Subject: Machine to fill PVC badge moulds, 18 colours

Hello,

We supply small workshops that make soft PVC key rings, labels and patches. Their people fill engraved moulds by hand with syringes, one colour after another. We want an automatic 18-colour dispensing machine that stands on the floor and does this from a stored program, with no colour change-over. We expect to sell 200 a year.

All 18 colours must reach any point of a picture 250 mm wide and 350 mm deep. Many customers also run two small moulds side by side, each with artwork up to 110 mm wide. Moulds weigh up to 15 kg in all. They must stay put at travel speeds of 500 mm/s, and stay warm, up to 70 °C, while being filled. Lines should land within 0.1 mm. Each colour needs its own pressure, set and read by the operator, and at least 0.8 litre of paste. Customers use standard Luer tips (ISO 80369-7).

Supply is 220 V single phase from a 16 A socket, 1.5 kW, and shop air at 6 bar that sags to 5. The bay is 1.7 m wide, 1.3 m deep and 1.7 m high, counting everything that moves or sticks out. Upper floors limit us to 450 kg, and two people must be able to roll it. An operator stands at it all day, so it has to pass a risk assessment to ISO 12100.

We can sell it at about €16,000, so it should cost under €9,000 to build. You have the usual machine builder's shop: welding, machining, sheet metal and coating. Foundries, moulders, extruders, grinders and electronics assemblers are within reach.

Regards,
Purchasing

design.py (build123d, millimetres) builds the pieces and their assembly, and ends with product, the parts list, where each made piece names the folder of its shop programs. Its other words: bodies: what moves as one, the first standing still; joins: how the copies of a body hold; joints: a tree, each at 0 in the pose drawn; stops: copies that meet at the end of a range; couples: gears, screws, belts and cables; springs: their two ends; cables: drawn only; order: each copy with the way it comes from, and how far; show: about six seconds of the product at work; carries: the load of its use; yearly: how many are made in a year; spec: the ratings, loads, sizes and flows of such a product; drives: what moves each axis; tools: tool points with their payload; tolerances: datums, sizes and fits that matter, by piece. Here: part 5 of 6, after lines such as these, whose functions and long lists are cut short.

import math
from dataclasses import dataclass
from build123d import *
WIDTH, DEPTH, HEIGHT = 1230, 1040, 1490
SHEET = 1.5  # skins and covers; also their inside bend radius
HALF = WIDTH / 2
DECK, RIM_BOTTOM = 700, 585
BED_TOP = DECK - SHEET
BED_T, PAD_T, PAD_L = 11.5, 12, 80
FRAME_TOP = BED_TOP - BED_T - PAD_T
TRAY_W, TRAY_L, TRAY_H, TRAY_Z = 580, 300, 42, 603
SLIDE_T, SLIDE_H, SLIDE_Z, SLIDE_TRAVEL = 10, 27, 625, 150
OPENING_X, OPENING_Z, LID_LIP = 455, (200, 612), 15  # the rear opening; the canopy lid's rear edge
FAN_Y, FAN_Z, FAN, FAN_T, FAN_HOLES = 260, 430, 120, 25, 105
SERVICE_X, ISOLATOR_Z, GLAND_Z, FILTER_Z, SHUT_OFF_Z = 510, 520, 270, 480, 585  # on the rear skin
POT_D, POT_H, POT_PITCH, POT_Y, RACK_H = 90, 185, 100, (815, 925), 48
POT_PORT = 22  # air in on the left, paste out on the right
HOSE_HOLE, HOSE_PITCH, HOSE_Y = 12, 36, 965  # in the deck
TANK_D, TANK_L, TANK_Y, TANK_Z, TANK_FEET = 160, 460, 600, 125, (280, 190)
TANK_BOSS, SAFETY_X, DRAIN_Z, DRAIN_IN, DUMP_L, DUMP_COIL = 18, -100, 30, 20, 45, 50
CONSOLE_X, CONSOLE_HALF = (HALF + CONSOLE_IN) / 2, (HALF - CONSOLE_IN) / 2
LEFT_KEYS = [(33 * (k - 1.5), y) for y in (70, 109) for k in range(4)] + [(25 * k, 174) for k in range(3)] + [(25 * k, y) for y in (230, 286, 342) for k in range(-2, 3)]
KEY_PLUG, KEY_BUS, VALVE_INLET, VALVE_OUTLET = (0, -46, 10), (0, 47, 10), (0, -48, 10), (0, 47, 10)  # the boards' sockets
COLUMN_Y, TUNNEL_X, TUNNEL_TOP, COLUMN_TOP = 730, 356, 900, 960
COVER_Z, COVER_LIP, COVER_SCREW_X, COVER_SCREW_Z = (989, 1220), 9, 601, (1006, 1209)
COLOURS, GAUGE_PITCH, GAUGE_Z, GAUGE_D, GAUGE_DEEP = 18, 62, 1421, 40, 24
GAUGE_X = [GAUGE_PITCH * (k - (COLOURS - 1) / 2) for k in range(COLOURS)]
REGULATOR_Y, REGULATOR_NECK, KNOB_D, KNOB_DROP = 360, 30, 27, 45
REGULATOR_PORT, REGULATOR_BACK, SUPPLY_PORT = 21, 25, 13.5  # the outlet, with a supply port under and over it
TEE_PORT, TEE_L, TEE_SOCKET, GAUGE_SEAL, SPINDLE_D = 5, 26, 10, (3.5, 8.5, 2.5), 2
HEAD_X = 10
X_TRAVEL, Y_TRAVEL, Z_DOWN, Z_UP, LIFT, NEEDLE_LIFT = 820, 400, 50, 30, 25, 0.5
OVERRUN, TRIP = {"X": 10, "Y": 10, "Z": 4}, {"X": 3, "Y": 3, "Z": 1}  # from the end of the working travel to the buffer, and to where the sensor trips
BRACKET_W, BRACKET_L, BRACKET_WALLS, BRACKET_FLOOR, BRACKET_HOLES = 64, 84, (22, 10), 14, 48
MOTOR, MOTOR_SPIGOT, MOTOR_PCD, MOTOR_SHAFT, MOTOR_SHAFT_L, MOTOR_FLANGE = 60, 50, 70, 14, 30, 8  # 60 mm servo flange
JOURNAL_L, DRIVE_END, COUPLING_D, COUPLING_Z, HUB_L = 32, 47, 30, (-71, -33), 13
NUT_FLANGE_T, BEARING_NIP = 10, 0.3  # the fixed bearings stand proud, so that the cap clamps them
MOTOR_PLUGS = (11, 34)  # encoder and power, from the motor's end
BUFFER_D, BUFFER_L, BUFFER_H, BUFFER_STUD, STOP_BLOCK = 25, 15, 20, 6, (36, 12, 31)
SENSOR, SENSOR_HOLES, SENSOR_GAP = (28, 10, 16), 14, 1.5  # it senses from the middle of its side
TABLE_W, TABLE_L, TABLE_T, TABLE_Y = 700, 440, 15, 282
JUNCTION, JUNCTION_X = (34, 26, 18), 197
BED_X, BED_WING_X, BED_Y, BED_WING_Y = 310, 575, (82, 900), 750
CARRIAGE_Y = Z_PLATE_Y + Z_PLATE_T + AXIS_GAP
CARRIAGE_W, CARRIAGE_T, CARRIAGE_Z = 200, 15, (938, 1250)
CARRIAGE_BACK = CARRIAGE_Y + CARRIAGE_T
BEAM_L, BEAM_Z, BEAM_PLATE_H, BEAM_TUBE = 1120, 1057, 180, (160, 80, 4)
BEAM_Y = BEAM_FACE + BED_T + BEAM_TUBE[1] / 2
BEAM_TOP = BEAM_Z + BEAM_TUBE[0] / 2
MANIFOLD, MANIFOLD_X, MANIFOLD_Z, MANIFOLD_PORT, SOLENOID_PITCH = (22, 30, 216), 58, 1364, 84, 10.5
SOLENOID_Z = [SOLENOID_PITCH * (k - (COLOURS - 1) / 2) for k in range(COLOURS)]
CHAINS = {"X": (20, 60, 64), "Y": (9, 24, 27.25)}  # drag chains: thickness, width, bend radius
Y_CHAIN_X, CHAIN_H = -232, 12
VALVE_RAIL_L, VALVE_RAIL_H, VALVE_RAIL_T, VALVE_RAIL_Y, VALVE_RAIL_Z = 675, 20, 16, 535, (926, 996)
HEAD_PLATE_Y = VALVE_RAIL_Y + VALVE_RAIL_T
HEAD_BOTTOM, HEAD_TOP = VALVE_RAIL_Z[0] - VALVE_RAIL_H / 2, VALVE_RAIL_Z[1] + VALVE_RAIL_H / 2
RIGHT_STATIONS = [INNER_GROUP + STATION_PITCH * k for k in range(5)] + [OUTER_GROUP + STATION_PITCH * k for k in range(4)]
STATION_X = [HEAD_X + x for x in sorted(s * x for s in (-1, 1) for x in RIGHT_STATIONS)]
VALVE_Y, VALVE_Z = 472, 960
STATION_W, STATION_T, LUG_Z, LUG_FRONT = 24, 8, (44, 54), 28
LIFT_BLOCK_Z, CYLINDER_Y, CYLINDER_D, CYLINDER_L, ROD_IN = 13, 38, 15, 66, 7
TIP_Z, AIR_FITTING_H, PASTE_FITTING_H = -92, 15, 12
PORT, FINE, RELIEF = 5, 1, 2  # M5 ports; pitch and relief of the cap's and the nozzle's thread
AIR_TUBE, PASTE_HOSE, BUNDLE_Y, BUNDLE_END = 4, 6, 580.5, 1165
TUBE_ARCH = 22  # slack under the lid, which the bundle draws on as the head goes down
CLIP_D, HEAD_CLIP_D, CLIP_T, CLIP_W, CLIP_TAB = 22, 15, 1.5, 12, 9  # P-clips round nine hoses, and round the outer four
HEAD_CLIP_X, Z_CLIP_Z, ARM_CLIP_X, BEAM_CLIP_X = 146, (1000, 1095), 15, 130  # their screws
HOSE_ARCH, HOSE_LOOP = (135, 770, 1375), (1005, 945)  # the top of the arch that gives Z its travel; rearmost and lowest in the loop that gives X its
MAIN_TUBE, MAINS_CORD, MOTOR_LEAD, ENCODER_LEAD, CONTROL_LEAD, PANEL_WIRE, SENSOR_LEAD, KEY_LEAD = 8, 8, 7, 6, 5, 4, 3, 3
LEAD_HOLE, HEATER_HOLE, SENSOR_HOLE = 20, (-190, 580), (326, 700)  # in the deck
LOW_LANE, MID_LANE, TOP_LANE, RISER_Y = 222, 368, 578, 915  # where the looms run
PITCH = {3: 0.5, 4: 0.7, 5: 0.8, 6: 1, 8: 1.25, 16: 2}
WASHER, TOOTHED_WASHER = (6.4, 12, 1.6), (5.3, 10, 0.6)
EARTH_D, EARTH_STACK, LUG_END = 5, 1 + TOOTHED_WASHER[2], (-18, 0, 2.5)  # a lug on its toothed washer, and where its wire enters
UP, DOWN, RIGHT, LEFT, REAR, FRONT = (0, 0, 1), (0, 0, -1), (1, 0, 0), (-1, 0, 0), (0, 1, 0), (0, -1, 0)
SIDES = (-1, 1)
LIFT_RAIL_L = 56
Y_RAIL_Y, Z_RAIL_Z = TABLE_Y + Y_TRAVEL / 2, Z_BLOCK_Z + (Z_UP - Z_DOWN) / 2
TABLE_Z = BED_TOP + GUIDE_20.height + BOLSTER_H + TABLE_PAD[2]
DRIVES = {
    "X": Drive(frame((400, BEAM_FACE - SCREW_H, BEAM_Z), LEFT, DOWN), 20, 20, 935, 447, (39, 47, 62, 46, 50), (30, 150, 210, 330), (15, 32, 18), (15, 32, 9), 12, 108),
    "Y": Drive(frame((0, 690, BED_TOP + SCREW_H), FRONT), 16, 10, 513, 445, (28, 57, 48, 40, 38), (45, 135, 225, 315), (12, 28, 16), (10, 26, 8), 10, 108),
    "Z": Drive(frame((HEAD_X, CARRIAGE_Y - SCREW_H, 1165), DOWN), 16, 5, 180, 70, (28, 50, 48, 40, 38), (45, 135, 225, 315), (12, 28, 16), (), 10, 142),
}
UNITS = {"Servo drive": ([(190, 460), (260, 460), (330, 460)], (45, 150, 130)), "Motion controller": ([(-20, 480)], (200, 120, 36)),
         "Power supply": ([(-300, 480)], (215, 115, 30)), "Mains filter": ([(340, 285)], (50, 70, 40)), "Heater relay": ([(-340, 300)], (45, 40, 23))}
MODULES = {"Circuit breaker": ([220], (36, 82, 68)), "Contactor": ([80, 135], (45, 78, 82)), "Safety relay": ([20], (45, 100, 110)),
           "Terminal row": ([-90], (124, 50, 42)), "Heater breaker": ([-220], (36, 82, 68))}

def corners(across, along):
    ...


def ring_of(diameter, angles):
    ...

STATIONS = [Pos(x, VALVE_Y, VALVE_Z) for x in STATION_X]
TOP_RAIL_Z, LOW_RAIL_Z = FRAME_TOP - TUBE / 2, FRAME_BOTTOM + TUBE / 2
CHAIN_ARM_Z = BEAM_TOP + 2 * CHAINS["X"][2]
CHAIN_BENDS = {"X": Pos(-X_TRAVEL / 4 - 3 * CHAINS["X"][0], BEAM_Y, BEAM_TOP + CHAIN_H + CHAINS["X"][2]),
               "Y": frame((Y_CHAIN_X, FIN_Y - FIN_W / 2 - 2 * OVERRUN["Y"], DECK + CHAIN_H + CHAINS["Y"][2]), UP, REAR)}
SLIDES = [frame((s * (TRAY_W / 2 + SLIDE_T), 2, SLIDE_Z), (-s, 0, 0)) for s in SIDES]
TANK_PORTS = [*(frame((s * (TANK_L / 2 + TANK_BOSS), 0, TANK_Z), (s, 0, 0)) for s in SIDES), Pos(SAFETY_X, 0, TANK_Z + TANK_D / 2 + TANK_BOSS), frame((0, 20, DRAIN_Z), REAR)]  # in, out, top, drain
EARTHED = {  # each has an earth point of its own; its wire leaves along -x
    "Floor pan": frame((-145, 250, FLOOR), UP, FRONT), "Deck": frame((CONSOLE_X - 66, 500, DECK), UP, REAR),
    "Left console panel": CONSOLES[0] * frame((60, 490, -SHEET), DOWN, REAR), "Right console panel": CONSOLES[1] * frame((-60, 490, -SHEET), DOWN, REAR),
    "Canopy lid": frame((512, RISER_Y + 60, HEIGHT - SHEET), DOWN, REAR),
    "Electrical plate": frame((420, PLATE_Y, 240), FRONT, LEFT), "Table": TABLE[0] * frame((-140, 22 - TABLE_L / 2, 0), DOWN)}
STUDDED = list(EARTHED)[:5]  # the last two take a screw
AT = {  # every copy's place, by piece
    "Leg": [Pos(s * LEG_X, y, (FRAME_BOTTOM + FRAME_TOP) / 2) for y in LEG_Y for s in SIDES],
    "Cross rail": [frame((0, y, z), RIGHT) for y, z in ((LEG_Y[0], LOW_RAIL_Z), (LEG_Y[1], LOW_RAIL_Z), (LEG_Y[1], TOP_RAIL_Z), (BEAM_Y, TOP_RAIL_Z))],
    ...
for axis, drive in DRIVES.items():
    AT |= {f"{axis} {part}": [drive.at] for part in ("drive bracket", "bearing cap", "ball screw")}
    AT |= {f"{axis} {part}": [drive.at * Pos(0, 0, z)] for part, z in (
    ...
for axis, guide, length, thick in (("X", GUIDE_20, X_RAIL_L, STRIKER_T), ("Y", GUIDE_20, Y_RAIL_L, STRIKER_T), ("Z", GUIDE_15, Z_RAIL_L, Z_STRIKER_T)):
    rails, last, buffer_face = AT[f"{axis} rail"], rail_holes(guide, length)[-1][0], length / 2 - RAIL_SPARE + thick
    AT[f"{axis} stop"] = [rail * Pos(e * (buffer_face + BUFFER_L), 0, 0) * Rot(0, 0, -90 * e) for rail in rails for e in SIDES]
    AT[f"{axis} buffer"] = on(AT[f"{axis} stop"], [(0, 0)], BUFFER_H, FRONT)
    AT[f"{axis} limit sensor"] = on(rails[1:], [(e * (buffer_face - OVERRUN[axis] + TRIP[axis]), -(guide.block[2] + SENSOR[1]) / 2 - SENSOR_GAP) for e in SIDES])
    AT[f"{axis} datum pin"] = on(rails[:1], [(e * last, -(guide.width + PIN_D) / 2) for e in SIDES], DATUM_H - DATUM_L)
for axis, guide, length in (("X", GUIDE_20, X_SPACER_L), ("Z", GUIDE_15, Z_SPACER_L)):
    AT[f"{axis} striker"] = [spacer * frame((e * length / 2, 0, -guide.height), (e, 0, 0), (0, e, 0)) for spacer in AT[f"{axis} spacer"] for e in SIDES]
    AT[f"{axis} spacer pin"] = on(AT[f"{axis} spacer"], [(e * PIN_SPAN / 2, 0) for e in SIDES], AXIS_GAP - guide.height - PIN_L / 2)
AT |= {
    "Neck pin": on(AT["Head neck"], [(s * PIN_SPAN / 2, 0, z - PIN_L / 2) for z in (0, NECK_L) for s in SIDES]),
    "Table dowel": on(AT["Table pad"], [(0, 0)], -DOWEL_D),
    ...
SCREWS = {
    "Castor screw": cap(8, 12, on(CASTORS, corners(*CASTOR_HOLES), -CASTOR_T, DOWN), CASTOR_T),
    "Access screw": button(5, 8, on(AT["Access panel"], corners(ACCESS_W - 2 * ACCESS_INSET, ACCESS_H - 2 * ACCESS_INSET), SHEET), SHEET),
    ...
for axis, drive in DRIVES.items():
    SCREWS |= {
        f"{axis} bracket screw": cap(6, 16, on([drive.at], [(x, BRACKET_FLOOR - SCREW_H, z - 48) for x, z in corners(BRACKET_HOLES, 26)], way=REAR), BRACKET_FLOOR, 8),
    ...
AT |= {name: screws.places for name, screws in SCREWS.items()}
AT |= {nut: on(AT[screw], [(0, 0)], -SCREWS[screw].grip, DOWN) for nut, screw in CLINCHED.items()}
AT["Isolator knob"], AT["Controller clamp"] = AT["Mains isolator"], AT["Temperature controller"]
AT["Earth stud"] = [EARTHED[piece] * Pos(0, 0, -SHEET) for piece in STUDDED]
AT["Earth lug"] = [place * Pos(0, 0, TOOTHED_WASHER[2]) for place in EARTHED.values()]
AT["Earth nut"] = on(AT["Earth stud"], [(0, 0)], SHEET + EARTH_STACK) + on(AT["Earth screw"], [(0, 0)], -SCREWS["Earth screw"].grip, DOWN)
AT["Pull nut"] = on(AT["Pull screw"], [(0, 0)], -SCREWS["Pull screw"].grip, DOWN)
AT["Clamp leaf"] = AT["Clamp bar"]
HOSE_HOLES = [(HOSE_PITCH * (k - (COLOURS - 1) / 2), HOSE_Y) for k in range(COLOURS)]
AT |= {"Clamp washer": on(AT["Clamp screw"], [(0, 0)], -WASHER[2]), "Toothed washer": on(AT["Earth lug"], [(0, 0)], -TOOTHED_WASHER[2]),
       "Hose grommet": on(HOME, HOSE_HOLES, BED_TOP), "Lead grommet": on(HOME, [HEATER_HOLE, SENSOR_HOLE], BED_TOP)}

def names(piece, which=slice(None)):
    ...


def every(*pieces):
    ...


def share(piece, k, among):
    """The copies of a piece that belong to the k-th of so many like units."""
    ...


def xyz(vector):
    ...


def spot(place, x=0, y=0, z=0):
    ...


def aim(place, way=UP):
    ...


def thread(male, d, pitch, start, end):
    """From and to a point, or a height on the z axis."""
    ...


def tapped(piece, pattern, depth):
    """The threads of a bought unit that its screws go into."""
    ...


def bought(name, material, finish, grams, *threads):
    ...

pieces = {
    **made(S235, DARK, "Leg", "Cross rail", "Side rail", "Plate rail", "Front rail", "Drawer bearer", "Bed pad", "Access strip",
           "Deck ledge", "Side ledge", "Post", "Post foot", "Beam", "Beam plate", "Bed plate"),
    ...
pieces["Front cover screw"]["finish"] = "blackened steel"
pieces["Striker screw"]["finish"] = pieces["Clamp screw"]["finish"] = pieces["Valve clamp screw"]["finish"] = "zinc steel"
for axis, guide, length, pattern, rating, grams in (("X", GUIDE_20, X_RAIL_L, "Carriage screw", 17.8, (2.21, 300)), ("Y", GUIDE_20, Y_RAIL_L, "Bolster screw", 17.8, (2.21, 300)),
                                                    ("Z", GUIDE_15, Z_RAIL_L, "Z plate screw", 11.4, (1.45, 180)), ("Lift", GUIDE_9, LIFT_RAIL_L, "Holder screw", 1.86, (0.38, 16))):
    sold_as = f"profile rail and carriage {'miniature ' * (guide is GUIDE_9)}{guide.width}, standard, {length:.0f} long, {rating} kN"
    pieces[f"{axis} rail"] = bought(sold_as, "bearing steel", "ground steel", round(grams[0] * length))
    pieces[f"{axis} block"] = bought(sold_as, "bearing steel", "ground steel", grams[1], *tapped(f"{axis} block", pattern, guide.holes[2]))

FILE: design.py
for axis, drive in DRIVES.items():
    journal = drive.bearing[0]
    screw = f"ball screw and nut {drive.d} x {drive.lead}, thread {drive.length} long, C5, preloaded"
    motor = "AC servo motor 60 mm, 220 V 400 W, 1.27 N m, 3000 rpm, 17-bit encoder" + ", 24 V brake 1.3 N m" * (axis == "Z")
    pair = f"sealed angular contact bearing pair {7001 + (journal == 15)}"
    pieces |= {
        f"{axis} ball screw": bought(screw, "bearing steel", "bright steel", round(0.006 * drive.d ** 2 * (drive.length + 20)),
                                     thread(True, drive.d, drive.lead, 0, drive.length), thread(True, journal, FINE, -JOURNAL_L, RELIEF - BRACKET_WALLS[0])),
        f"{axis} ball nut": bought(screw, "bearing steel", "grey steel", 9 * drive.nut[0], thread(False, drive.d, drive.lead, -NUT_FLANGE_T, drive.nut[1] - NUT_FLANGE_T)),
        f"{axis} servo motor": bought(motor, "aluminium", "black paint", 10 * drive.motor_l), f"{axis} servo rotor": bought(motor, "steel", "bright steel", 3 * drive.motor_l),
        f"{axis} bearing outer": bought(pair, "bearing steel", "ground steel", 2 * journal), f"{axis} bearing inner": bought(pair, "bearing steel", "ground steel", 2 * journal),
        f"{axis} spacer ring": bought(f"ground spacer ring {journal} x {journal + 6} x {BRACKET_WALLS[0] - drive.bearing[2]}", "steel", "ground steel", 6),
        f"{axis} lock nut": bought(f"bearing lock nut M{journal} x 1, with locking screw", "steel", "blackened steel", 16, thread(False, journal, FINE, -8, 0)),
        f"{axis} coupling": bought(f"clamping disc coupling 30 x 38, bores 14 and {drive.drive_end}, 6 N m", "aluminium", "aluminium", 55, *tapped(f"{axis} coupling", f"{axis} coupling screw", 8.5)),
        f"{axis} buffer": bought("rubber buffer 25 x 15, stud M6", "rubber", "black rubber", 18, thread(True, BUFFER_STUD, PITCH[BUFFER_STUD], 0, -STOP_BLOCK[1])),
        f"{axis} limit sensor": bought("inductive home and limit sensor 24 V, 4 mm", "PBT", "blue plastic", 8),
    }
    if drive.end_bearing:
        d = drive.end_bearing[0]
        pieces |= {**dict.fromkeys((f"{axis} end bearing outer", f"{axis} end bearing inner"), bought(f"sealed deep groove ball bearing {6002 if d == 15 else 6000}", "bearing steel", "ground steel", d + 2)),
                   f"{axis} circlip": {**bought(f"external circlip DIN 471, {d} x 1", "spring steel", "blackened steel", 0.5), "flexible": True}}

# ---------------------------------------------------------------- bodies and joints
TURNING = ("ball screw", "bearing inner", "spacer ring", "lock nut", "coupling", "coupling screw", "servo rotor", "end bearing inner", "circlip")
LIFTED = ("Lift block", "Valve holder", "Holder screw", "Lift rod", "Rod nut", "Valve clamp screw", "Valve body", "Valve nozzle", "Needle guide", "Nozzle ring", "Valve cap",
          "Cap lock nut", "Seal bush", "Needle ring", "Valve spring", "Air fitting", "Paste fitting", "Dispensing tip")
PLUNGER = ("Valve piston", "Valve needle", "Stem ring", "Piston ring")
HANDS = ("left", "right")

bodies = {
    "frame": names("Leg"),
    "table": every("Table", "Y block", "Table bolster", "Striker plate", "Striker screw", "Table screw", "Drive fin", "Y housing screw", "Y nut housing", "Y ball nut", "Y flange screw", "Heater mat", "Heater shield", "Shield screw",
                   "Heater junction box", "Junction screw", "Back fence", "Middle fence", "Fence screw", "Clamp bar", "Clamp leaf", "Clamp washer", "Clamp screw", "Leaf screw", "Table chain screw",
                   "Bolster screw", "Fin screw", "Table pad", "Table dowel", "Table spring", "Table earth screw") + ["Y chain end-2", names("Earth lug")[-1], names("Toothed washer")[-1]],
    "carriage": every("Carriage plate", "X block", "X spacer", "Carriage screw", "X housing screw", "X nut housing", "X ball nut", "X flange screw", "Z rail", "Z rail screw", "Z stop",
                      "Z stop screw", "Z buffer", "Z limit sensor", "Z sensor screw", "Z drive bracket", "Z bracket screw", "Z bearing outer", "Z bearing cap", "Z cap screw", "Z servo motor",
                      "Z motor screw", "Manifold plate", "Manifold plate screw", "Chain arm", "Arm chain screw", "Tube fork", "Fork screw", "Solenoid manifold", "Manifold screw",
                      "Manifold plug", "Manifold clinch nut", "Arm clinch nut", "Valve board", "Valve board standoff", "Valve board screw",
                      "X striker", "X striker screw", "X spacer pin", "Z datum pin", "Z drive pin", "Arm clip", "Arm clip screw", "Clip clinch nut") + ["X chain end-2"],
    "head": every("Z plate", "Z block", "Z spacer", "Z plate screw", "Z housing screw", "Z nut housing", "Z ball nut", "Z flange screw", "Head neck", "Head plate", "Neck screw", "Valve rail",
                  "Valve rail screw", "Slot nut", "Station bracket", "Station screw", "Lift rail", "Lift rail screw", "Lift cylinder", "Cylinder fitting",
                  "Z striker", "Z striker screw", "Z spacer pin", "Neck pin", "Z clip", "Z clip screw", "Head clip", "Head clip screw", "Tube wrap"),
    **{f"{axis} screw": every(*(f"{axis} {part}" for part in TURNING if f"{axis} {part}" in AT)) for axis in DRIVES},
    **{f"valve {k + 1}": [copy for piece in LIFTED for copy in share(piece, k, COLOURS)] for k in range(COLOURS)},
    **{f"needle {k + 1}": [copy for piece in PLUNGER for copy in share(piece, k, COLOURS)] for k in range(COLOURS)},
    "drawer": every("Drawer tray", "Drawer front", "Drawer pull", "Pull screw", "Pull nut", "Slide drawer rail", "Tray screw"),
}

# The controller ramps Y at 2.5 m/s2 at most: 19 N on a mould of 7.5 kg, which its leaves and its weight hold with 36 N.
AXES = {  # on, moves, direction, working travel, speed
    "X": ("frame", "carriage", RIGHT, (-X_TRAVEL / 2 - HEAD_X, X_TRAVEL / 2 - HEAD_X), 500),
    "Y": ("frame", "table", REAR, (0, Y_TRAVEL), 500),
    "Z": ("carriage", "head", UP, (-Z_DOWN, Z_UP), 200),
}
SERVO_TORQUE, SERVO_PEAK, SCREW_EFFICIENCY = 1.27, 3.8, 0.9
joints, couples, drives, stops = [], [], [], []
for axis, (base, moves, way, travel, speed) in AXES.items():
    drive = DRIVES[axis]
    ends = [end + s * OVERRUN[axis] for s, end in zip(SIDES, travel)]
    strikers = names("Striker plate" if axis == "Y" else f"{axis} striker")
    newtons = 2000 * math.pi * SCREW_EFFICIENCY / drive.lead
    joints += [{"name": axis, "type": "slide", "on": base, "moves": moves, "at": spot(AT[f"{axis} block"][0], z=10), "axis": way, "range": ends},
               {"name": f"{axis} screw", "type": "hinge", "on": base, "moves": f"{axis} screw", "at": spot(drive.at, z=-8), "axis": way}]
    couples.append({"follows": f"{axis} screw", "drive": axis, "ratio": -360 / drive.lead, "between": [f"{axis} ball screw-1", f"{axis} ball nut-1"], "unit": True})
    drives.append({"joint": axis, "by": [f"{axis} servo motor-1", f"{axis} servo rotor-1"], "rated": int(SERVO_TORQUE * newtons), "peak": int(SERVO_PEAK * newtons), "speed": speed, "brake": axis == "Z"})
    stops += [{"joint": axis, "at": end, "between": pair} for end, *pair in zip(ends, strikers, names(f"{axis} buffer"))]
for n, station in enumerate(STATIONS, 1):
    joints += [{"name": f"lift {n}", "type": "slide", "on": "head", "moves": f"valve {n}", "at": spot(station, 0, CYLINDER_Y, LUG_Z[1]), "axis": DOWN, "range": (0, LIFT)},
               {"name": f"needle {n}", "type": "slide", "on": f"valve {n}", "moves": f"needle {n}", "at": spot(station), "axis": UP, "range": (0, NEEDLE_LIFT)}]
    drives += [{"joint": f"lift {n}", "by": [f"Lift cylinder-{n}", f"Lift rod-{n}"], "rated": 45, "peak": 56, "speed": 125},
               {"joint": f"needle {n}", "by": [f"Valve body-{n}", f"Valve piston-{n}"], "rated": 72, "peak": 86, "speed": 50}]  # at 5 and 6 bar; the lift's less its own spring
joints.append({"name": "drawer", "type": "slide", "on": "frame", "moves": "drawer", "at": spot(SLIDES[0], z=SLIDE_T / 2), "axis": FRONT, "range": (0, SLIDE_TRAVEL)})


# ---------------------------------------------------------------- joins
def each(kind, first, second):
    """Joins every copy of the first piece to the copy of the second that it belongs to."""
    a, b = names(first), names(second)
    return [[copy, b[k * len(b) // len(a)], kind] for k, copy in enumerate(a)]


def welds(first, second, *pairs):
    return [[f"{first}-{a}", f"{second}-{b}", "weld"] for a, b in pairs]


joins = [
    # The frame and the bridge: MIG fillets
    *welds("Cross rail", "Leg", (1, 1), (1, 2), (2, 3), (2, 4), (3, 3), (3, 4)), *welds("Cross rail", "Side rail", (4, 3), (4, 4)),
    *welds("Side rail", "Leg", (1, 1), (1, 3), (2, 2), (2, 4), (3, 1), (3, 3), (4, 2), (4, 4)),
    *welds("Plate rail", "Side rail", (1, 1), (1, 2), (2, 3), (2, 4)), *welds("Front rail", "Leg", (1, 1), (1, 2)),
    *each("weld", "Drawer bearer", "Front rail"), *welds("Drawer bearer", "Plate rail", (1, 2), (2, 2)), *each("weld", "Foot plate", "Leg"),
    *welds("Bed pad", "Front rail", (1, 1), (2, 1)), *welds("Bed pad", "Plate rail", (3, 2), (4, 2)), *welds("Bed pad", "Cross rail", (5, 4), (6, 4), (7, 4), (8, 4)),
    *each("weld", "Post", "Post foot"), *each("weld", "Post", "Beam"), *each("weld", "Beam plate", "Beam"),
    # Skins, consoles and hood: stitch welds inside, seams ground flush outside
    *welds("Floor pan", "Side rail", (1, 1), (1, 2)), *welds("Floor pan", "Cross rail", (1, 1), (1, 2)), *each("weld", "Pot rack", "Floor pan"), *welds("Pot rack", "Side rail", (1, 1), (1, 2)),
    *welds("Front skin", "Leg", (1, 1), (1, 2)), *welds("Rear skin", "Leg", (1, 3), (1, 4)), *welds("Side skin", "Leg", (1, 1), (1, 3), (2, 2), (2, 4)),
    *each("weld", "Side skin", "Rim"), *each("weld", "Rim soffit", "Rim"), *each("weld", "Rim soffit", "Front skin"),
    *each("weld", "Access strip", "Front skin"),
    *welds("Deck ledge", "Rim", (1, 1)), *welds("Deck ledge", "Rear skin", (2, 1)), *welds("Side ledge", "Side skin", (1, 1), (2, 2), (3, 1), (4, 2)),
    *each("weld", "Drawer front", "Drawer tray"),
    *[join for hand in HANDS for part in ("console skirt", "column cover") for join in each("weld", f"{hand.title()} {part}", "Deck")],
    *each("weld", "Y cover end", "Deck"), *each("weld", "Y curb", "Deck"),
    *welds("Console bar", "Left console skirt", (1, 1), (2, 1)), *welds("Console bar", "Right console skirt", (3, 1), (4, 1)),
    *[join for wall in ("Left wall", "Right wall") for part in ("Canopy soffit", "Canopy front", "Canopy lid") for join in each("weld", part, wall)],
    *each("weld", "Canopy soffit", "Canopy front"), *each("weld", "Canopy corner", "Canopy front"), *each("weld", "Canopy corner", "Canopy lid"),
    # Pressed, clamped and clipped
    *each("press", "Tank clinch nut", "Floor pan"), *each("press", "Canopy clinch nut", "Canopy front"), *each("press", "Unit clinch nut", "Electrical plate"),
    *each("press", "DIN clinch nut", "Electrical plate"), *each("press", "Manifold clinch nut", "Manifold plate"), *each("press", "Arm clinch nut", "Chain arm"),
    *each("press", "Clip clinch nut", "Chain arm"), *each("press", "Hatch clinch nut", "Canopy lid"), *each("press", "Panel clinch nut", "Rear skin"),
    *[[stud, f"{piece}-1", "press"] for stud, piece in zip(names("Earth stud"), STUDDED)],
    *[[copy, f"{hand.title()} {sheet}-1", "press"] for k, hand in enumerate(HANDS)
      for nut, sheet in (("Column", "wall"), ("Front", "wall"), ("Rear", "wall"), ("Tunnel", "column cover")) for copy in share(f"{nut} clinch nut", k, 2)],
    *each("press", "Key board standoff", "Deck"), *each("press", "Valve board standoff", "Manifold plate"),
    *each("press", "Post dowel", "Bed plate"),  # m6 pins, really driven in last, through holes reamed in foot and bed together once X is square to Y
    *[join for axis, plate in zip(DRIVES, ("Beam plate", "Bed plate", "Carriage plate")) for pin in ("datum", "drive") for join in each("press", f"{axis} {pin} pin", plate)],
    *[join for axis, plate in (("X", "Carriage plate"), ("Z", "Z plate")) for piece in (f"{axis} spacer", plate) for join in each("press", f"{axis} spacer pin", piece)],
    *each("press", "Neck pin", "Head neck"), *each("press", "Table dowel", "Table bolster"),
    *each("press", "Needle guide", "Valve nozzle"), *each("press", "Valve needle", "Valve piston"),
    *each("press", "Dispensing tip", "Valve nozzle"),  # wedged on the Luer cone by hand, and twisted off to change it
    ["Manifold plug-1", "Solenoid manifold-1", "press"],  # gripped by the port's collet
    *[join for axis in DRIVES for shaft in ("ball screw", "servo rotor") for join in each("clamp", f"{axis} coupling", f"{axis} {shaft}")],
    *[join for axis in "XY" for join in each("press", f"{axis} end bearing inner", f"{axis} ball screw")],  # k5 journals, drawn at the nominal size
    *[join for module in MODULES for join in each("snap", module, "DIN rail")],
    *each("press", "Gauge pointer", "Gauge"),  # on a spindle that turns inside the gauge
    *each("snap", "Controller clamp", "Temperature controller"), *each("rests", "Paste pot", "Pot rack"),
]


# ---------------------------------------------------------------- order of assembly
def put(pieces, way=None, travel=60, which=slice(None)):
    """One step: the copies of a piece, or of the parts of one unit, come from one way."""
    copies = [copy for piece in ([pieces] if isinstance(pieces, str) else pieces) for copy in names(piece, which)]
    return [{"put": copies, **({"from": way, "travel": travel} if way else {})}]


def fit(*pieces, way=UP, travel=40, which=slice(None)):
    """Each piece in turn; every copy comes along its own axis."""
    steps = []
    for piece in pieces:
        ways = {}
        for copy, place in zip(names(piece, which), AT[piece][which]):
            ways.setdefault(tuple(aim(place, way)), []).append(copy)
        steps += [{"put": copies, "from": towards, "travel": SCREWS[piece].length + SCREWS[piece].sink + 2 if piece in SCREWS else travel} for towards, copies in ways.items()]
    return steps


def via(steps, *moves):
    """The same steps, with further moves (way, length) on the way out."""
    return [{"put": step["put"], "path": [xyz(Vector(way) * length) for way, length in ((step["from"], step["travel"]), *moves)]} if "put" in step else step for step in steps]


def group(name, way, travel, *steps):
    return [{"group": name, "steps": list(steps)}, {"put": [f"@{name}"], "from": way, "travel": travel}]


def screw_drive(axis):
    """Built on the bench, then laid on its pins."""
    drive = DRIVES[axis]
    far, near, out = aim(drive.at), aim(drive.at, DOWN), aim(drive.at, REAR)

    def of(*parts):
        return [f"{axis} {part}" for part in parts]

    spindle = group(f"{axis} spindle", far, 60, *put(of("ball screw", "ball nut")), *put(of("nut housing"), far, drive.length - drive.nut_z + 20), *fit(*of("flange screw")))
    far_end = [*put(of("end bearing outer", "end bearing inner"), far, 20), *put(of("circlip"), far, 10), *put(of("end support"), far, 30)] if drive.end_bearing else []
    return [*fit(*of("drive pin")),
            *group(f"{axis} drive", out, 80, *put(of("drive bracket")), *put(of("bearing outer", "bearing inner"), far, 30), *fit(*of("bearing cap", "cap screw")), *spindle,
                   *put(of("spacer ring"), near, 80), *put(of("lock nut"), near, 80), *put(of("coupling"), near, 60), *put(of("servo motor", "servo rotor"), near, 40),
                   *fit(*of("motor screw", "coupling screw")), *far_end),
            *fit(*of("bracket screw", "support screw")[:1 + bool(far_end)])]


def buffers(axis):
    """Each is screwed into its stop before the stop is set down at the rail's end."""
    return [*[step for k, place in enumerate(AT[f"{axis} stop"], 1)
              for step in group(f"{axis} stop {k}", aim(place), 30, *put(f"{axis} stop", which=one(k)), *fit(f"{axis} buffer", which=one(k)))], *fit(f"{axis} stop screw")]


def slide(axis, plate):
    """Spacers and strikers are pinned and screwed to the plate on the bench."""
    return group(f"{axis} slide", FRONT, 40, *put(plate), *fit(f"{axis} spacer pin", f"{axis} spacer", way=DOWN), *fit(f"{axis} striker", f"{axis} striker screw"))


def wall(k, way):
    """Its nuts are pressed in before it is welded."""
    nuts = [f"{where} clinch nut" for where in ("Column", "Front", "Rear")]
    return group(f"{HANDS[k]} wall", way, 60, *put(f"{HANDS[k].title()} wall"),
                 *[step for nut in nuts for step in fit(nut, travel=5, which=slice(k * len(AT[nut]) // 2, (k + 1) * len(AT[nut]) // 2))])


def earth(piece, *parts):
    """Those parts of a piece's earth point."""
    return fit(*parts, travel=10, which=one(list(EARTHED).index(piece) + 1))


def stud(piece):
    return fit("Earth stud", way=DOWN, travel=12, which=one(STUDDED.index(piece) + 1))


def one(k):
    return slice(k - 1, k)


FIRST_TWO, LAST_TWO = slice(0, 2), slice(2, 4)
LUG, LUG_AND_NUT = ("Toothed washer", "Earth lug"), ("Toothed washer", "Earth lug", "Earth nut")
order = [
    # Frame and cabinet
    *put("Leg", which=one(1)), *put("Cross rail", UP, which=one(1)), *put("Leg", RIGHT, which=one(2)), *put("Side rail", REAR, which=FIRST_TWO), *put("Leg", REAR, which=LAST_TWO),
    *put("Cross rail", DOWN, which=one(2)), *put("Plate rail", DOWN, which=one(1)), *put("Foot plate", DOWN),
    *group("floor", UP, 520, *put("Floor pan"), *fit("Tank clinch nut"), *stud("Floor pan"), *put("Pot rack", DOWN)),
    *put("Side rail", UP, which=LAST_TWO), *put("Cross rail", UP, which=LAST_TWO), *put("Plate rail", UP, which=one(2)), *put("Front rail", UP), *put("Drawer bearer", DOWN), *put("Bed pad", UP),
    *put("Side skin", LEFT, which=one(1)), *put("Side skin", RIGHT, which=one(2)), *put("Side ledge", UP),
    *group("front", FRONT, 30, *put("Front skin"), *put("Access strip", REAR)),
    *group("rim", FRONT, 100, *put("Rim"), *put("Rim soffit", DOWN), *put("Deck ledge", UP, which=one(1))),
    *group("rear", REAR, 40, *put("Rear skin"), *fit("Panel clinch nut", travel=5), *put("Deck ledge", FRONT, which=one(2))),
    *put(("Castor fork", "Castor wheel"), DOWN, 20), *fit("Castor screw"), *put("Foot nut", DOWN, 20), *put("Levelling foot", DOWN),
    # Electrics, air and pots
    *earth("Floor pan", *LUG_AND_NUT),
    *via(group("switchboard", REAR, 250, *put("Electrical plate"), *fit("Unit clinch nut", "DIN clinch nut", *UNITS, "Unit screw", "DIN rail", "DIN rail screw", *MODULES),
               *earth("Electrical plate", *LUG), *fit("Earth screw"), *earth("Electrical plate", "Earth nut")), (UP, 520)),

    *via(fit("Plate screw") + fit("Fan", travel=80) + put("Mains isolator", FRONT, 80), (UP, 400)), *via(fit("Plate foot screw"), (FRONT, 400)),
    *fit("Fan screw", "Isolator screw", "Isolator knob", "Mains gland", "Air gland", "Drain cock", "Air filter regulator", "Air shut-off valve"),
    *via(fit("Gland nut", "Filter screw", "Shut-off screw"), (FRONT, 60), (UP, 500)),
    *group("tank", UP, 520, *put("Air tank"), *fit("Safety valve", "Dump valve")), *fit("Tank screw"),
    *via(put("Paste pot", UP, 260, slice(0, None, 2)), (FRONT, 100), (UP, 400)), *put("Paste pot", UP, 570, slice(1, None, 2)),
    *put(("Slide cabinet rail", "Slide drawer rail"), FRONT, TRAY_L + 10), *via(put("Slide screw", RIGHT, 30, FIRST_TWO) + put("Slide screw", LEFT, 30, LAST_TWO), (FRONT, TRAY_L)),
    *group("drawer", FRONT, TRAY_L + 10, *put("Drawer tray"), *fit("Drawer front", "Drawer pull", "Pull screw", "Pull nut")), *fit("Tray screw"),
    # Bed, deck and consoles
    *put("Bed plate", UP), *fit("Bed screw", "Post dowel"),
    *group("deck", UP, 40, *put("Deck"), *put("Key board standoff", DOWN), *stud("Deck"), *put(("Left console skirt", "Right console skirt", "Y cover end"), UP), *put("Y curb", UP, which=one(1)), *put("Y curb", UP, which=one(2)), *put("Console bar", UP),
           *[step for k, hand in enumerate(HANDS) for step in group(f"{hand} column cover", UP, 120, *put(f"{hand.title()} column cover"), *fit("Tunnel clinch nut", travel=5, which=(FIRST_TWO, LAST_TWO)[k]))]),
    *fit("Deck screw", "Hose grommet", "Lead grommet", "Key board", "Key board screw"), *earth("Deck", *LUG_AND_NUT),
    *group("left keys", UP, 60, *put("Left console panel"), *stud("Left console panel"), *earth("Left console panel", *LUG_AND_NUT), *fit("Key button", "Key nut", which=slice(len(LEFT_KEYS)))),
    *group("right keys", UP, 100, *put("Right console panel"), *stud("Right console panel"), *earth("Right console panel", *LUG_AND_NUT),
           *fit("Key button", "Key nut", which=slice(len(LEFT_KEYS), None)),
           *fit("Toggle switch", "Toggle nut", "Selector switch", "Start button", "Start button cap", "Emergency stop", "Emergency stop head", "USB socket", "Button ring"),
           *fit("Temperature controller", travel=80), *fit("Controller clamp", way=DOWN, travel=80)), *fit("Console screw"),
    # Y axis and table
    *screw_drive("Y"),
    *fit("Y datum pin", "Y rail", "Y rail screw"), *put("Y block", FRONT, 340), *buffers("Y"), *fit("Y limit sensor", "Y sensor screw"),
    *[step for k in range(2) for step in group(f"bolster {k + 1}", UP, 40, *put("Table bolster", which=one(k + 1)), *fit("Striker plate", which=(FIRST_TWO, LAST_TWO)[k]),
                                               *fit("Striker screw", which=slice(4 * k, 4 * k + 4)))],
    *fit("Bolster screw", "Table dowel"), *put("Y chain end", UP, which=one(1)), *fit("Y chain screw", "Drive fin", "Fin screw", "Y housing screw"),
    *put("Y cover", UP, 80), *fit("Y cover screw", "Table pad"),
    *group("table", UP, 40, *put("Table"), *fit("Heater mat", "Heater shield", "Shield screw", "Heater junction box", "Junction screw"), *fit("Y chain end", which=one(2)),
           *earth("Table", *LUG), *fit("Table chain screw", "Table earth screw")),
    *fit("Table spring", "Table screw", "Back fence", "Middle fence", "Fence screw"),
    *[step for k in range(4) for step in group(f"clamp {k + 1}", UP, 20, *put("Clamp bar", which=one(k + 1)), *fit("Clamp leaf", way=FRONT, which=one(k + 1)), *fit("Leaf screw", which=slice(2 * k, 2 * k + 2)))],
    *fit("Clamp washer", "Clamp screw"),
    # Bridge and X axis
    *group("bridge", UP, 300, *put("Beam"), *put("Post", DOWN), *put("Post foot", DOWN), *fit("Beam plate")),
    *fit("Post screw", "Beam clip", "Beam clip screw", "X datum pin", "X rail", "X rail screw"),
    *put("X block", LEFT, 650), *buffers("X"), *fit("X limit sensor", "X sensor screw"), *screw_drive("X"), *fit("X chain end", which=one(1)), *fit("X chain screw"),
    # Carriage and Z axis
    *slide("X", "Carriage plate"), *fit("Carriage screw", "X housing screw", "Z datum pin", "Z rail", "Z rail screw"), *put("Z block", UP, 180),
    *buffers("Z"), *fit("Z limit sensor", "Z sensor screw"), *screw_drive("Z"), *put("Tube fork", UP, 160), *fit("Fork screw"),
    *group("valve island", REAR, 60, *put("Manifold plate"), *fit("Manifold clinch nut"), *put("Valve board standoff", FRONT, 15), *put("Solenoid manifold", FRONT),
           *fit("Manifold screw", "Manifold plug", "Valve board", "Valve board screw")),
    *group("chain arm", REAR, 60, *put("Chain arm"), *fit("Arm clinch nut", "Clip clinch nut")), *fit("Manifold plate screw", "Arm clip", "Arm clip screw"),
    *fit("X chain end", which=one(2)), *fit("Arm chain screw"), *slide("Z", "Z plate"), *fit("Z plate screw", "Z housing screw", "Z clip", "Z clip screw"),
    # Head and stations
    *group("neck", FRONT, 40, *put("Head neck"), *fit("Neck pin", way=DOWN, which=FIRST_TWO), *fit("Neck pin", which=LAST_TWO)),
    *group("head plate", FRONT, 40, *put("Head plate"), *fit("Head clip", "Head clip screw")),
    *fit("Neck screw"), *put("Valve rail", FRONT), *fit("Valve rail screw"), *put("Slot nut", RIGHT, VALVE_RAIL_L), *put("Station bracket", FRONT),
    *fit("Station screw", "Lift rail", "Lift rail screw"), *put("Lift block", DOWN, LIFT_RAIL_L), *put("Valve holder", FRONT), *fit("Holder screw"), *put("Rod nut", FRONT, 20),
    *put(("Lift cylinder", "Lift rod"), UP, 45), *fit("Cylinder fitting", travel=10),
    *[step for k in range(COLOURS) for step in group(
        f"valve {k + 1}", UP, 100, *put("Valve body", which=one(k + 1)), *fit("Needle ring", "Seal bush", which=one(k + 1)), *put("Nozzle ring", DOWN, 15, one(k + 1)),
        *group(f"nozzle {k + 1}", DOWN, 15, *put("Valve nozzle", which=one(k + 1)), *put("Needle guide", UP, 20, one(k + 1))),
        *group(f"plunger {k + 1}", UP, 95, *put("Valve piston", which=one(k + 1)), *put("Valve needle", DOWN, 10, one(k + 1)),
               *put("Stem ring", DOWN, 70, one(2 * k + 1)), *put("Stem ring", UP, 5, one(2 * k + 2)), *put("Piston ring", UP, 20, one(k + 1))),
        *put("Valve spring", UP, 20, one(k + 1)), *group(f"cap {k + 1}", UP, 20, *put("Valve cap", which=one(k + 1)), *put("Cap lock nut", DOWN, 20, one(k + 1))),
        *fit("Paste fitting", travel=8, which=one(k + 1)))],
    *fit("Valve clamp screw", "Air fitting", travel=8), *put("Dispensing tip", DOWN, 10),
    # Hood and covers
    *group("hood", UP, 800, *put("Canopy soffit"), *wall(0, LEFT), *wall(1, RIGHT), *group("canopy front", FRONT, 60, *put("Canopy front"), *fit("Canopy clinch nut", travel=5)),
           *put("Canopy corner", UP), *group("lid", UP, 60, *put("Canopy lid"), *stud("Canopy lid"), *fit("Hatch clinch nut", travel=5)), *earth("Canopy lid", *LUG_AND_NUT),
           *put("Regulator", UP, 200), *fit("Regulator nut", travel=KNOB_DROP)),
    *[step for pair, inward in ((FIRST_TWO, RIGHT), (LAST_TWO, LEFT)) for step in via(put("Hood screw", UP, 280, pair), (inward, 25), (REAR, 420))], *fit("Column cover screw"),
    *group("gauges", FRONT, 70, *put("Gauge panel"), *put(("Gauge", "Gauge dial", "Gauge pointer"), FRONT), *put("Gauge bracket", REAR, 40), *fit("Gauge seal", "Gauge tee")),
    *fit("Gauge panel screw", "Canopy hatch", "Hatch screw"),
    *via(put("Front cover", FRONT, COVER_LIP - 1), (RIGHT, WIDTH)), *fit("Front cover screw"), *put("Rear cover", REAR), *fit("Rear cover screw", "Tunnel screw", "Access panel", "Access screw", "Rear panel", "Rear panel screw"),
    {"put": names("Tube wrap"), "in_place": "wound"},
]


# ---------------------------------------------------------------- tubes and cables
def point(body, at, way):
    return [[body, xyz(at), xyz(Vector(way).normalized())]]


def laid(body, d, *route):
    """Points along straight runs; corners are rounded to five diameters, or as far as the runs allow."""
    route = [Vector(*p) for p in route]
    runs = [b - a for a, b in zip(route, route[1:])]
    room = [run.length * (0.95 if k in (0, len(runs) - 1) else 0.49) for k, run in enumerate(runs)]
    through = point(body, route[0], runs[0])
    for k, (corner, a, b) in enumerate(zip(route[1:], runs, runs[1:])):
        setback = min(max(d, 5 * d * math.tan(math.radians(a.get_angle(b)) / 2)), *room[k:k + 2])
        through += point(body, corner - a.normalized() * setback, a) + point(body, corner + b.normalized() * setback, b)
    return through + point(body, route[-1], runs[-1])


def cable(d, finish, through):
    return {"d": d, "finish": finish, "through": through}


def wire(d, finish, *route, body="frame"):
    return cable(d, finish, laid(body, d, *route))


def terminal(unit, across, lane, k=0):
    """A terminal of a unit on the electrical plate, and the corner where its wire meets a lane above or below."""
    x, y, z = spot(AT[unit][k], across)
    _, h, deep = (UNITS | MODULES)[unit][1]
    y, reach = (y - deep - 4, h / 2 - 4) if unit in UNITS else (y - 20, h / 2)
    return [(x, y, z + math.copysign(reach, lane - z)), (x, y, lane)]


def link(finish, lane, first, at_first, second, at_second, k=0):
    return wire(PANEL_WIRE, finish, *terminal(first, at_first, lane), *terminal(second, at_second, lane, k)[::-1])


def up_the_column(start, x, y, z):
    """From a terminal along the cabinet's right side, and up behind the post."""
    _, lane_y, lane = start[-1]
    return [*start, (x, lane_y, lane), (x, y, lane), (x, y, z)]


def round_the_bend(axis, offset=0):
    """Through a drag chain's bend; the two runs are long enough for the axis's whole travel."""
    bend, r = CHAIN_BENDS[axis], CHAINS[axis][2]
    return [p for x, z, way in ((0, -r, LEFT), (-r, 0, UP), (0, r, RIGHT)) for p in point("frame", spot(bend, x, offset, z), aim(bend, way))]


def drag_chain(axis):
    t = CHAINS[axis][0]
    fixed, moving = (point(body, spot(end, -2.85 * t, 0, CHAIN_H), aim(end, way)) for body, end, way in zip(AXES[axis][:2], AT[f"{axis} chain end"], (LEFT, RIGHT)))
    return cable(t, "black plastic", fixed + round_the_bend(axis) + moving)


def through_x_chain(d, finish, offset, feed, *onward):
    """Along the beam, through the drag chain and on over the carriage."""
    y, low, high = BEAM_Y + offset, BEAM_TOP + CHAIN_H, CHAIN_ARM_Z + CHAIN_H
    return cable(d, finish, laid("frame", d, *feed, (feed[-1][0], y, low), (0, y, low)) + round_the_bend("X", offset) + laid("carriage", d, (HEAD_X, y, high), (onward[0][0], y, high), *onward))


def through_y_chain(d, finish, offset, *feed):
    """Up through the deck, round the drag chain's loop and under the table to the left junction box."""
    x, (hole_x, hole_y), low, high = Y_CHAIN_X + offset, HEATER_HOLE, DECK + CHAIN_H, TABLE_Z - CHAIN_H
    turn, box = TABLE_Y + TABLE_L / 2 + 20 - offset, spot(AT["Heater junction box"][0], 6 - offset, -JUNCTION[1] / 2, CHAIN_H)
    return cable(d, finish, laid("frame", d, *feed, (hole_x + offset / 2, hole_y, feed[-1][2]), (hole_x + offset / 2, hole_y, low + 8), (x, hole_y - 45, low), (x, Y_RAIL_Y, low))
                 + round_the_bend("Y", -offset) + laid("table", d, (x, Y_RAIL_Y, high), (x, turn, high), (box[0], turn, high), box))


def air_tube(n, to_valve):
    """From a solenoid down the bundle, and in a free bow to a station's lift cylinder or valve."""
    x = STATION_X[n - 1]
    s, out = int(math.copysign(1, x - HEAD_X)), abs(x - HEAD_X)
    k = 2 * RIGHT_STATIONS.index(out) + to_valve
    port = (HEAD_X + s * MANIFOLD_X, CARRIAGE_BACK - MANIFOLD[1], MANIFOLD_Z + SOLENOID_Z[-1 - k])
    lane = (HEAD_X + s * AIR_TUBE * (k // 6 + 0.5), BUNDLE_Y + AIR_TUBE * (2.5 - k % 6))
    through = laid("carriage", AIR_TUBE, port, (port[0], port[1] - 45, port[2]), (*lane, port[2] + TUBE_ARCH), (*lane, CARRIAGE_Z[1])) + point("head", (*lane, BUNDLE_END), DOWN)
    if to_valve:
        through += point("head", (HEAD_X + s * 0.5 * out, VALVE_Y + 45, 1118), (s * out, -70, -50))
        return cable(AIR_TUBE, CLEAR, through + point(f"valve {n}", spot(AT["Air fitting"][n - 1], z=AIR_FITTING_H), DOWN))
    if out > 100:
        through += point("head", (HEAD_X + s * (20 + 0.25 * out), lane[1] - 14, 1122), (s, -0.3, 0)) + point("head", (x - s * 26, VALVE_Y + CYLINDER_Y + 6, 1100 + out / 4), (s, -0.2, 0))
    return cable(AIR_TUBE, CLEAR, through + point("head", spot(AT["Cylinder fitting"][n - 1], z=AIR_FITTING_H), DOWN))


def in_clip(name, k, d=CLIP_D):
    return Vector(spot(AT[name][k], d / 2 + CLIP_TAB, 0, d / 2 + CLIP_T))


def bundle_way(right):
    """The middle of one side's nine hoses: up the Z plate's edge, in an arch over the carriage, and in a hanging loop to the back of the beam."""
    s, (arch_x, arch_y, arch_z), (rear, low) = SIDES[right], HOSE_ARCH, HOSE_LOOP
    foot, top, arm, beam = in_clip("Z clip", 2 * right), in_clip("Z clip", 2 * right + 1), in_clip("Arm clip", right), in_clip("Beam clip", right)
    x, y = ([a + (b - a) * k / 4 for k in range(5)] for a, b in ((arm.X, beam.X), (rear, beam.Y)))
    over = Vector(x[1] - x[0], y[1] - y[0])
    bend, high = over.length, BEAM_Z + CLIP_W
    return [("head", (foot.X, foot.Y - 36, HEAD_BOTTOM - 12), REAR), ("head", (foot.X, foot.Y, HEAD_BOTTOM + 24), UP), ("head", foot, UP), ("head", top + (0, 0, CLIP_W), UP),
            ("head", (top.X + s * 10, top.Y, CARRIAGE_Z[1]), UP), ("carriage", (HEAD_X + s * arch_x, arch_y, arch_z), REAR),
            *[("carriage", arm + (0, 0, e * 2 * CLIP_W), DOWN) for e in (1, -1)],
            ("frame", (x[0], y[0], low + bend), DOWN), ("frame", (x[1], y[1], low), over), ("frame", (x[2], y[2], low + bend), UP),
            ("frame", (x[2], y[2], high), UP), ("frame", (x[3], y[3], high + bend), over), *[("frame", beam + (0, 0, e * CLIP_W), DOWN) for e in (1, -1)]]


def paste_hose(n):
    """From a valve under the head into its side's bundle, which stays inside the walls over all of X; from the beam it hangs free to the deck and its pot."""
    x, (hole_x, hole_y), sway = STATION_X[n - 1], HOSE_HOLES[n - 1], 60 * (n % 3 - 1)
    right, k = x > HEAD_X, RIGHT_STATIONS.index(abs(x - HEAD_X))
    s = SIDES[right]
    across, up = [(0, 0), *ring_of(CLIP_D - PASTE_HOSE - 0.2, range(135, 495, 45))][k]
    through = (point(f"valve {n}", spot(AT["Paste fitting"][n - 1], z=PASTE_FITTING_H), REAR) + point(f"valve {n}", (x, VALVE_RAIL_Y - 17, HEAD_BOTTOM - 1), (0, 1, -1.2))
               + point("head", (x, HEAD_PLATE_Y - 6, HEAD_BOTTOM - 14), REAR))
    if abs(x - HEAD_X) > HEAD_CLIP_X:
        eye = in_clip("Head clip", right, HEAD_CLIP_D) + (0, *corners(PASTE_HOSE, PASTE_HOSE)[-1 - k % 5])
        through += [p for e in (1, -1) for p in point("head", eye + (e * s * CLIP_W / 2, 0, 0), (-s, 0, 0))]
    for body, at, way in bundle_way(right):
        way = Vector(way).normalized()
        normal = Vector(RIGHT).cross(way).normalized()
        through += point(body, Vector(at) + way.cross(normal) * s * across + normal * up, way)
    return cable(PASTE_HOSE, "#7f9c94 plastic", through + point("frame", (hole_x + sway, hole_y - 20, TUNNEL_TOP - 50), (-sway, 20, -300))
                 + laid("frame", PASTE_HOSE, (hole_x, hole_y, DECK + 10), (hole_x, hole_y, TOP_RAIL_Z)) + point("frame", spot(AT["Paste pot"][n - 1], POT_PORT, 0, POT_H + 16), DOWN))


def pot_air(k):
    """From a regulator to its gauge, and from there down behind the left post and high over the pots to its own."""
    x, (across, above), turn = GAUGE_X[k], divmod(k, 3), REGULATOR_Y + 75
    outlet, port = spot(AT["Regulator"][k], 0, REGULATOR_BACK, REGULATOR_PORT), spot(AT["Paste pot"][k], -POT_PORT, 0, POT_H + 16)
    low, high = sorted((spot(AT["Gauge tee"][k], 0, s * TEE_PORT, TEE_L) for s in SIDES), key=lambda p: p[2])
    side_x, lane_y, top, drop_y, bottom = 5 * across - 560, turn + 40 + 5 * across, high[2] + 5 * above, RISER_Y + 5 * above, TOP_RAIL_Z - 10 + 5 * across
    down = laid("frame", AIR_TUBE, high, (x, lane_y, top), (side_x, lane_y, top), (side_x, drop_y, top), (side_x, drop_y, bottom), (port[0], drop_y, bottom), (port[0], drop_y, OPENING_Z[1]))
    return [wire(AIR_TUBE, CLEAR, outlet, (x, turn, outlet[2]), (x, turn, low[2]), low), cable(AIR_TUBE, CLEAR, down + point("frame", port, DOWN))]


def key_lead(place, depth, d):
    """All cores of a console's switch, under the deck and up to its key board."""
    x, y, z = spot(place, z=-depth)
    plug = spot(AT["Key board"][x > 0], (x - math.copysign(CONSOLE_X, x)) / 2, *KEY_PLUG[1:])
    return wire(d, GREY, (x, y, z), (x, y, DECK - 12), (plug[0], 426, DECK - 12), (plug[0], 426, plug[2] + 4 * d), (*plug[:2], plug[2] + 4 * d), plug)


def from_console(d, across, *start):
    """Down through the deck behind the frame's rail, and through the plate's window to the controller."""
    end = terminal("Motion controller", across, TOP_LANE + 20)
    return wire(d, GREY, *start, (start[-1][0], 428, start[-1][2]), (start[-1][0], 428, end[1][2]), (end[0][0], 428, end[1][2]), *end[::-1])


def motor_plug(axis, k, across=0, back=0, out=10):
    """On the encoder's plug (0) or the winding's (1)."""
    return spot(AT[f"{axis} servo motor"][0], MOTOR / 2 + out, across, MOTOR_PLUGS[k] - DRIVES[axis].motor_l - back)


def motor_leads(k, d, finish):
    """The three encoder leads (0) or the three power leads (1); each drive stands left of the next, in the order Y, X, Z."""
    y_drive, x_drive, z_drive = (terminal("Servo drive", 12 * k, TOP_LANE + 12 - 8 * k - 16 * (n == 2), n) for n in range(3))
    x_plug, y_plug, z_plug = motor_plug("X", k), motor_plug("Y", k), motor_plug("Z", k, -8 * k, 8 - 8 * k, 5)
    drop, lane, over = (72 + 14 * k, 864), y_drive[1][2], 1460 - 2 * k
    onto_z = [(z_plug[0], z_plug[1] + 16, over), (z_plug[0], z_plug[1] + 38, z_plug[2])] if k else [(*z_plug[:2], over)]
    return [wire(d, finish, *up_the_column(x_drive, 555 - 10 * k, RISER_Y, 940), (*x_plug[:2], 940), x_plug),
            wire(d, finish, *y_drive, (y_drive[0][0], 480, lane), (*drop, lane), (*drop, BED_TOP - BED_T), (drop[0], *y_plug[1:]), y_plug),
            through_x_chain(d, finish, 8 * k - 4, up_the_column(z_drive, 535 - 10 * k, RISER_Y, BEAM_TOP + CHAIN_H), (HEAD_X + 45, BEAM_Y + 8 * k - 4, over), (z_plug[0] - 8 + 8 * k, 755, over), *onto_z, z_plug)]


def carriage_leads(k):
    """A valve board's lead and its ribbon to the solenoids, and a Z sensor's lead."""
    s, board, sensor = SIDES[k], AT["Valve board"][k], spot(AT["Z limit sensor"][k], 0, -SENSOR[1] / 2, SENSOR[2] / 2)
    inlet, outlet, coils = spot(board, *VALVE_INLET), spot(board, *VALVE_OUTLET), (HEAD_X + s * (MANIFOLD_X + MANIFOLD[0] / 2 + 30), CARRIAGE_Y)
    feeds = [up_the_column(terminal("Motion controller", 50 + 10 * j, TOP_LANE + 12 - 6 * j), 500 - 7 * j, RISER_Y, BEAM_TOP + CHAIN_H) for j in (k, k + 2)]
    wide, high = HEAD_X + 114 + 5 * k, CHAIN_ARM_Z + CHAIN_H
    return [through_x_chain(CONTROL_LEAD, GREY, 11 + 6 * k, feeds[0], (HEAD_X + 70, BEAM_Y + 11 + 6 * k, inlet[2]), (inlet[0], inlet[1] + 30, inlet[2]), inlet),
            through_x_chain(SENSOR_LEAD, BLACK, 21.5 + 3.5 * k, feeds[1], (wide, sensor[1], high), (wide, *sensor[1:]), sensor),
            wire(KEY_LEAD, GREY, outlet, (outlet[0], 738, outlet[2]), (coils[0] + 14 * s, 738, outlet[2]), (coils[0] + 14 * s, coils[1], outlet[2]), (*coils, outlet[2]), body="carriage")]


def frame_sensor_leads():
    left, right = (spot(place, s * SENSOR[0] / 2, 0, SENSOR[2] / 2) for s, place in zip(SIDES, AT["X limit sensor"]))
    near, far = (spot(place, 0, -SENSOR[1] / 2, SENSOR[2] / 2) for place in AT["Y limit sensor"])
    ends, past = [terminal("Motion controller", 10 * j - 30, TOP_LANE + 16 - 4 * j) for j in range(5)], BEAM_L / 2 + 15
    tank = spot(AT["Air tank"][0], ends[4][0][0], 0, TANK_Z + TANK_D / 2)
    return [wire(SENSOR_LEAD, BLACK, *route) for route in (
        [*up_the_column(ends[0], 517, RISER_Y + 15, BEAM_Z), (past, RISER_Y + 15, BEAM_Z), (past, BEAM_Y, BEAM_Z), (-past, BEAM_Y, BEAM_Z), (-past, *left[1:]), left],  # through the beam
        [*up_the_column(ends[1], 512, RISER_Y + 15, right[2]), (past, RISER_Y + 15, right[2]), (past, *right[1:]), right],
        [*ends[2], (380, near[1] + 50, ends[2][1][2]), (380, near[1] + 50, FRAME_TOP + 4), (BED_X + 7, near[1], FRAME_TOP + 4), (BED_X + 7, *near[1:]), near],
        [*ends[3], (*SENSOR_HOLE, ends[3][1][2]), (*SENSOR_HOLE, DECK + 12), (SENSOR_HOLE[0], *far[1:]), far],
        [*ends[4], (*tank[:2], ends[4][1][2]), tank])]


def main_air():
    """Filter, shut-off valve, tank, dump valve, the regulators in a chain of loops, and the manifolds; and the tank's drain."""
    outlet, shut_in, shut_out = spot(AT["Air filter regulator"][0], 22, 0, 26), spot(AT["Air shut-off valve"][0], 22, 0, 26), spot(AT["Air shut-off valve"][0], z=44)
    tank_in, drain = (spot(AT["Air tank"][0] * TANK_PORTS[k]) for k in (0, 3))
    tank_out, cock = spot(AT["Dump valve"][0], z=DUMP_L), spot(AT["Drain cock"][0], z=-DRAIN_IN)
    ports = [spot(place, 0, REGULATOR_BACK, REGULATOR_PORT + s * (-1) ** k * SUPPLY_PORT) for k, place in enumerate(AT["Regulator"]) for s in SIDES]
    (_, y, z), wide, (low, high) = ports[0], HALF - 25, (MANIFOLD_Z + e * MANIFOLD_PORT for e in SIDES)
    left, right = (HEAD_X + s * MANIFOLD_X for s in SIDES)
    return [wire(MAIN_TUBE, AIR, outlet, (-570, *outlet[1:]), (-570, *shut_in[1:]), shut_in),
            wire(MAIN_TUBE, AIR, shut_out, (-SERVICE_X, DEPTH + 85, SHUT_OFF_Z), (-SERVICE_X, DEPTH + 85, GLAND_Z), (-SERVICE_X, 950, GLAND_Z), (-SERVICE_X, *tank_in[1:]), tank_in),
            wire(MAIN_TUBE, AIR, drain, (0, TANK_Y + 125, drain[2]), (cock[0], TANK_Y + 125, drain[2]), cock),
            wire(MAIN_TUBE, AIR, tank_out, (340, *tank_out[1:]), (340, TANK_Y + 40, 480), (-500, TANK_Y + 40, 480), (-500, HOSE_Y, 480), (-500, HOSE_Y, z), (-wide, HOSE_Y, z),
                 (-wide, y + 80, z), (GAUGE_X[0], y + 80, z), ports[0]),
            *[cable(MAIN_TUBE, AIR, point("frame", a, REAR) + point("frame", (a[0] + GAUGE_PITCH / 2, y + GAUGE_PITCH / 2, a[2]), RIGHT) + point("frame", b, FRONT))
              for a, b in zip(ports[1::2], ports[2::2])],
            through_x_chain(MAIN_TUBE, AIR, -18, [ports[-1], (GAUGE_X[-1], y + 80, z), (wide, y + 80, z), (wide, BEAM_Y - 18, z)], (right, CARRIAGE_BACK + 30, low), (right, CARRIAGE_BACK, low)),
            wire(MAIN_TUBE, AIR, (right, CARRIAGE_BACK, high), (right, CARRIAGE_BACK + 40, high), (left, CARRIAGE_BACK + 40, high), (left, CARRIAGE_BACK, high), body="carriage")]


def lug_of(piece):
    return spot(EARTHED[piece] * Pos(0, 0, TOOTHED_WASHER[2]), *LUG_END)


def earth_wires():
    """From the row's earth terminals; the table's comes with its heater lead."""
    floor, lid, table = (lug_of(piece) for piece in ("Floor pan", "Canopy lid", "Table"))
    ends = [terminal("Terminal row", 5 * k - 58, TOP_LANE + 26) for k in range(4)]
    routes = [[*terminal("Terminal row", -55, LOW_LANE - 8), (floor[0], 335, LOW_LANE - 8), (floor[0], 295, floor[2]), floor], [*up_the_column(ends[3], lid[0], RISER_Y, lid[2]), lid]]
    for end, piece in zip(ends, ("Left console panel", "Deck", "Right console panel")):
        (x, y, z), (across, _, lane) = lug_of(piece), end[1]
        routes.append([*end, (across, 422, lane), (x, 422, lane), (x, 422, z - 4 * (piece != "Deck")), (x, y, z)])
    return [*[wire(SENSOR_LEAD, EARTH, *route) for route in routes], wire(SENSOR_LEAD, EARTH, (JUNCTION[0] / 2 - JUNCTION_X, *table[1:]), table, body="table")]


def supply_and_stop():
    (x, y, z), lug = spot(AT["Mains isolator"][0], z=-SHEET - 50), lug_of("Electrical plate")
    breaker, relay = terminal("Circuit breaker", 0, LOW_LANE - 8), [terminal("Safety relay", 7 * j, MID_LANE + 12 - 5 * j) for j in range(2)]
    buttons, fans = [spot(AT[name][0], z=-38) for name in ("Emergency stop", "Start button")], [spot(place, 55, 40 * s, FAN_T) for s, place in zip(SIDES, AT["Fan"])]
    coil, feed = spot(AT["Dump valve"][0], 0, DUMP_COIL, DUMP_L / 2), terminal("Safety relay", 18, LOW_LANE - 16)
    return [wire(MAINS_CORD, BLACK, spot(AT["Mains gland"][0], z=24), (x, y - 12, GLAND_Z), (x, y - 12, z - 150), (x, y + 10, z - 90), (x, y + 10, z - 30)),
            wire(MAINS_CORD, BLACK, (x, y, z), (x, 460, z), (x, 460, breaker[1][2]), (x, *breaker[1][1:]), *breaker[::-1]),
            wire(SENSOR_LEAD, EARTH, (x, y + 10, z - 34), (x - 16, 900, z - 34), (x - 16, 900, lug[2]), (x - 16, *lug[1:]), lug),
            *[wire(PANEL_WIRE, SAFETY, start, (*start[:2], end[1][2]), *end[::-1]) for start, end in zip(buttons, relay)],
            wire(PANEL_WIRE, LOW_VOLTS, *feed, (470, *feed[1][1:]), (470, coil[1], feed[1][2]), (470, coil[1], coil[2] + 30), (*coil[:2], coil[2] + 30), coil),
            *[wire(SENSOR_LEAD, BLACK, fan, (s * 540, *fan[1:]), (s * 540, fan[1], LOW_LANE), *terminal("Terminal row", 50 * s, LOW_LANE)[::-1]) for s, fan in zip(SIDES, fans)]]
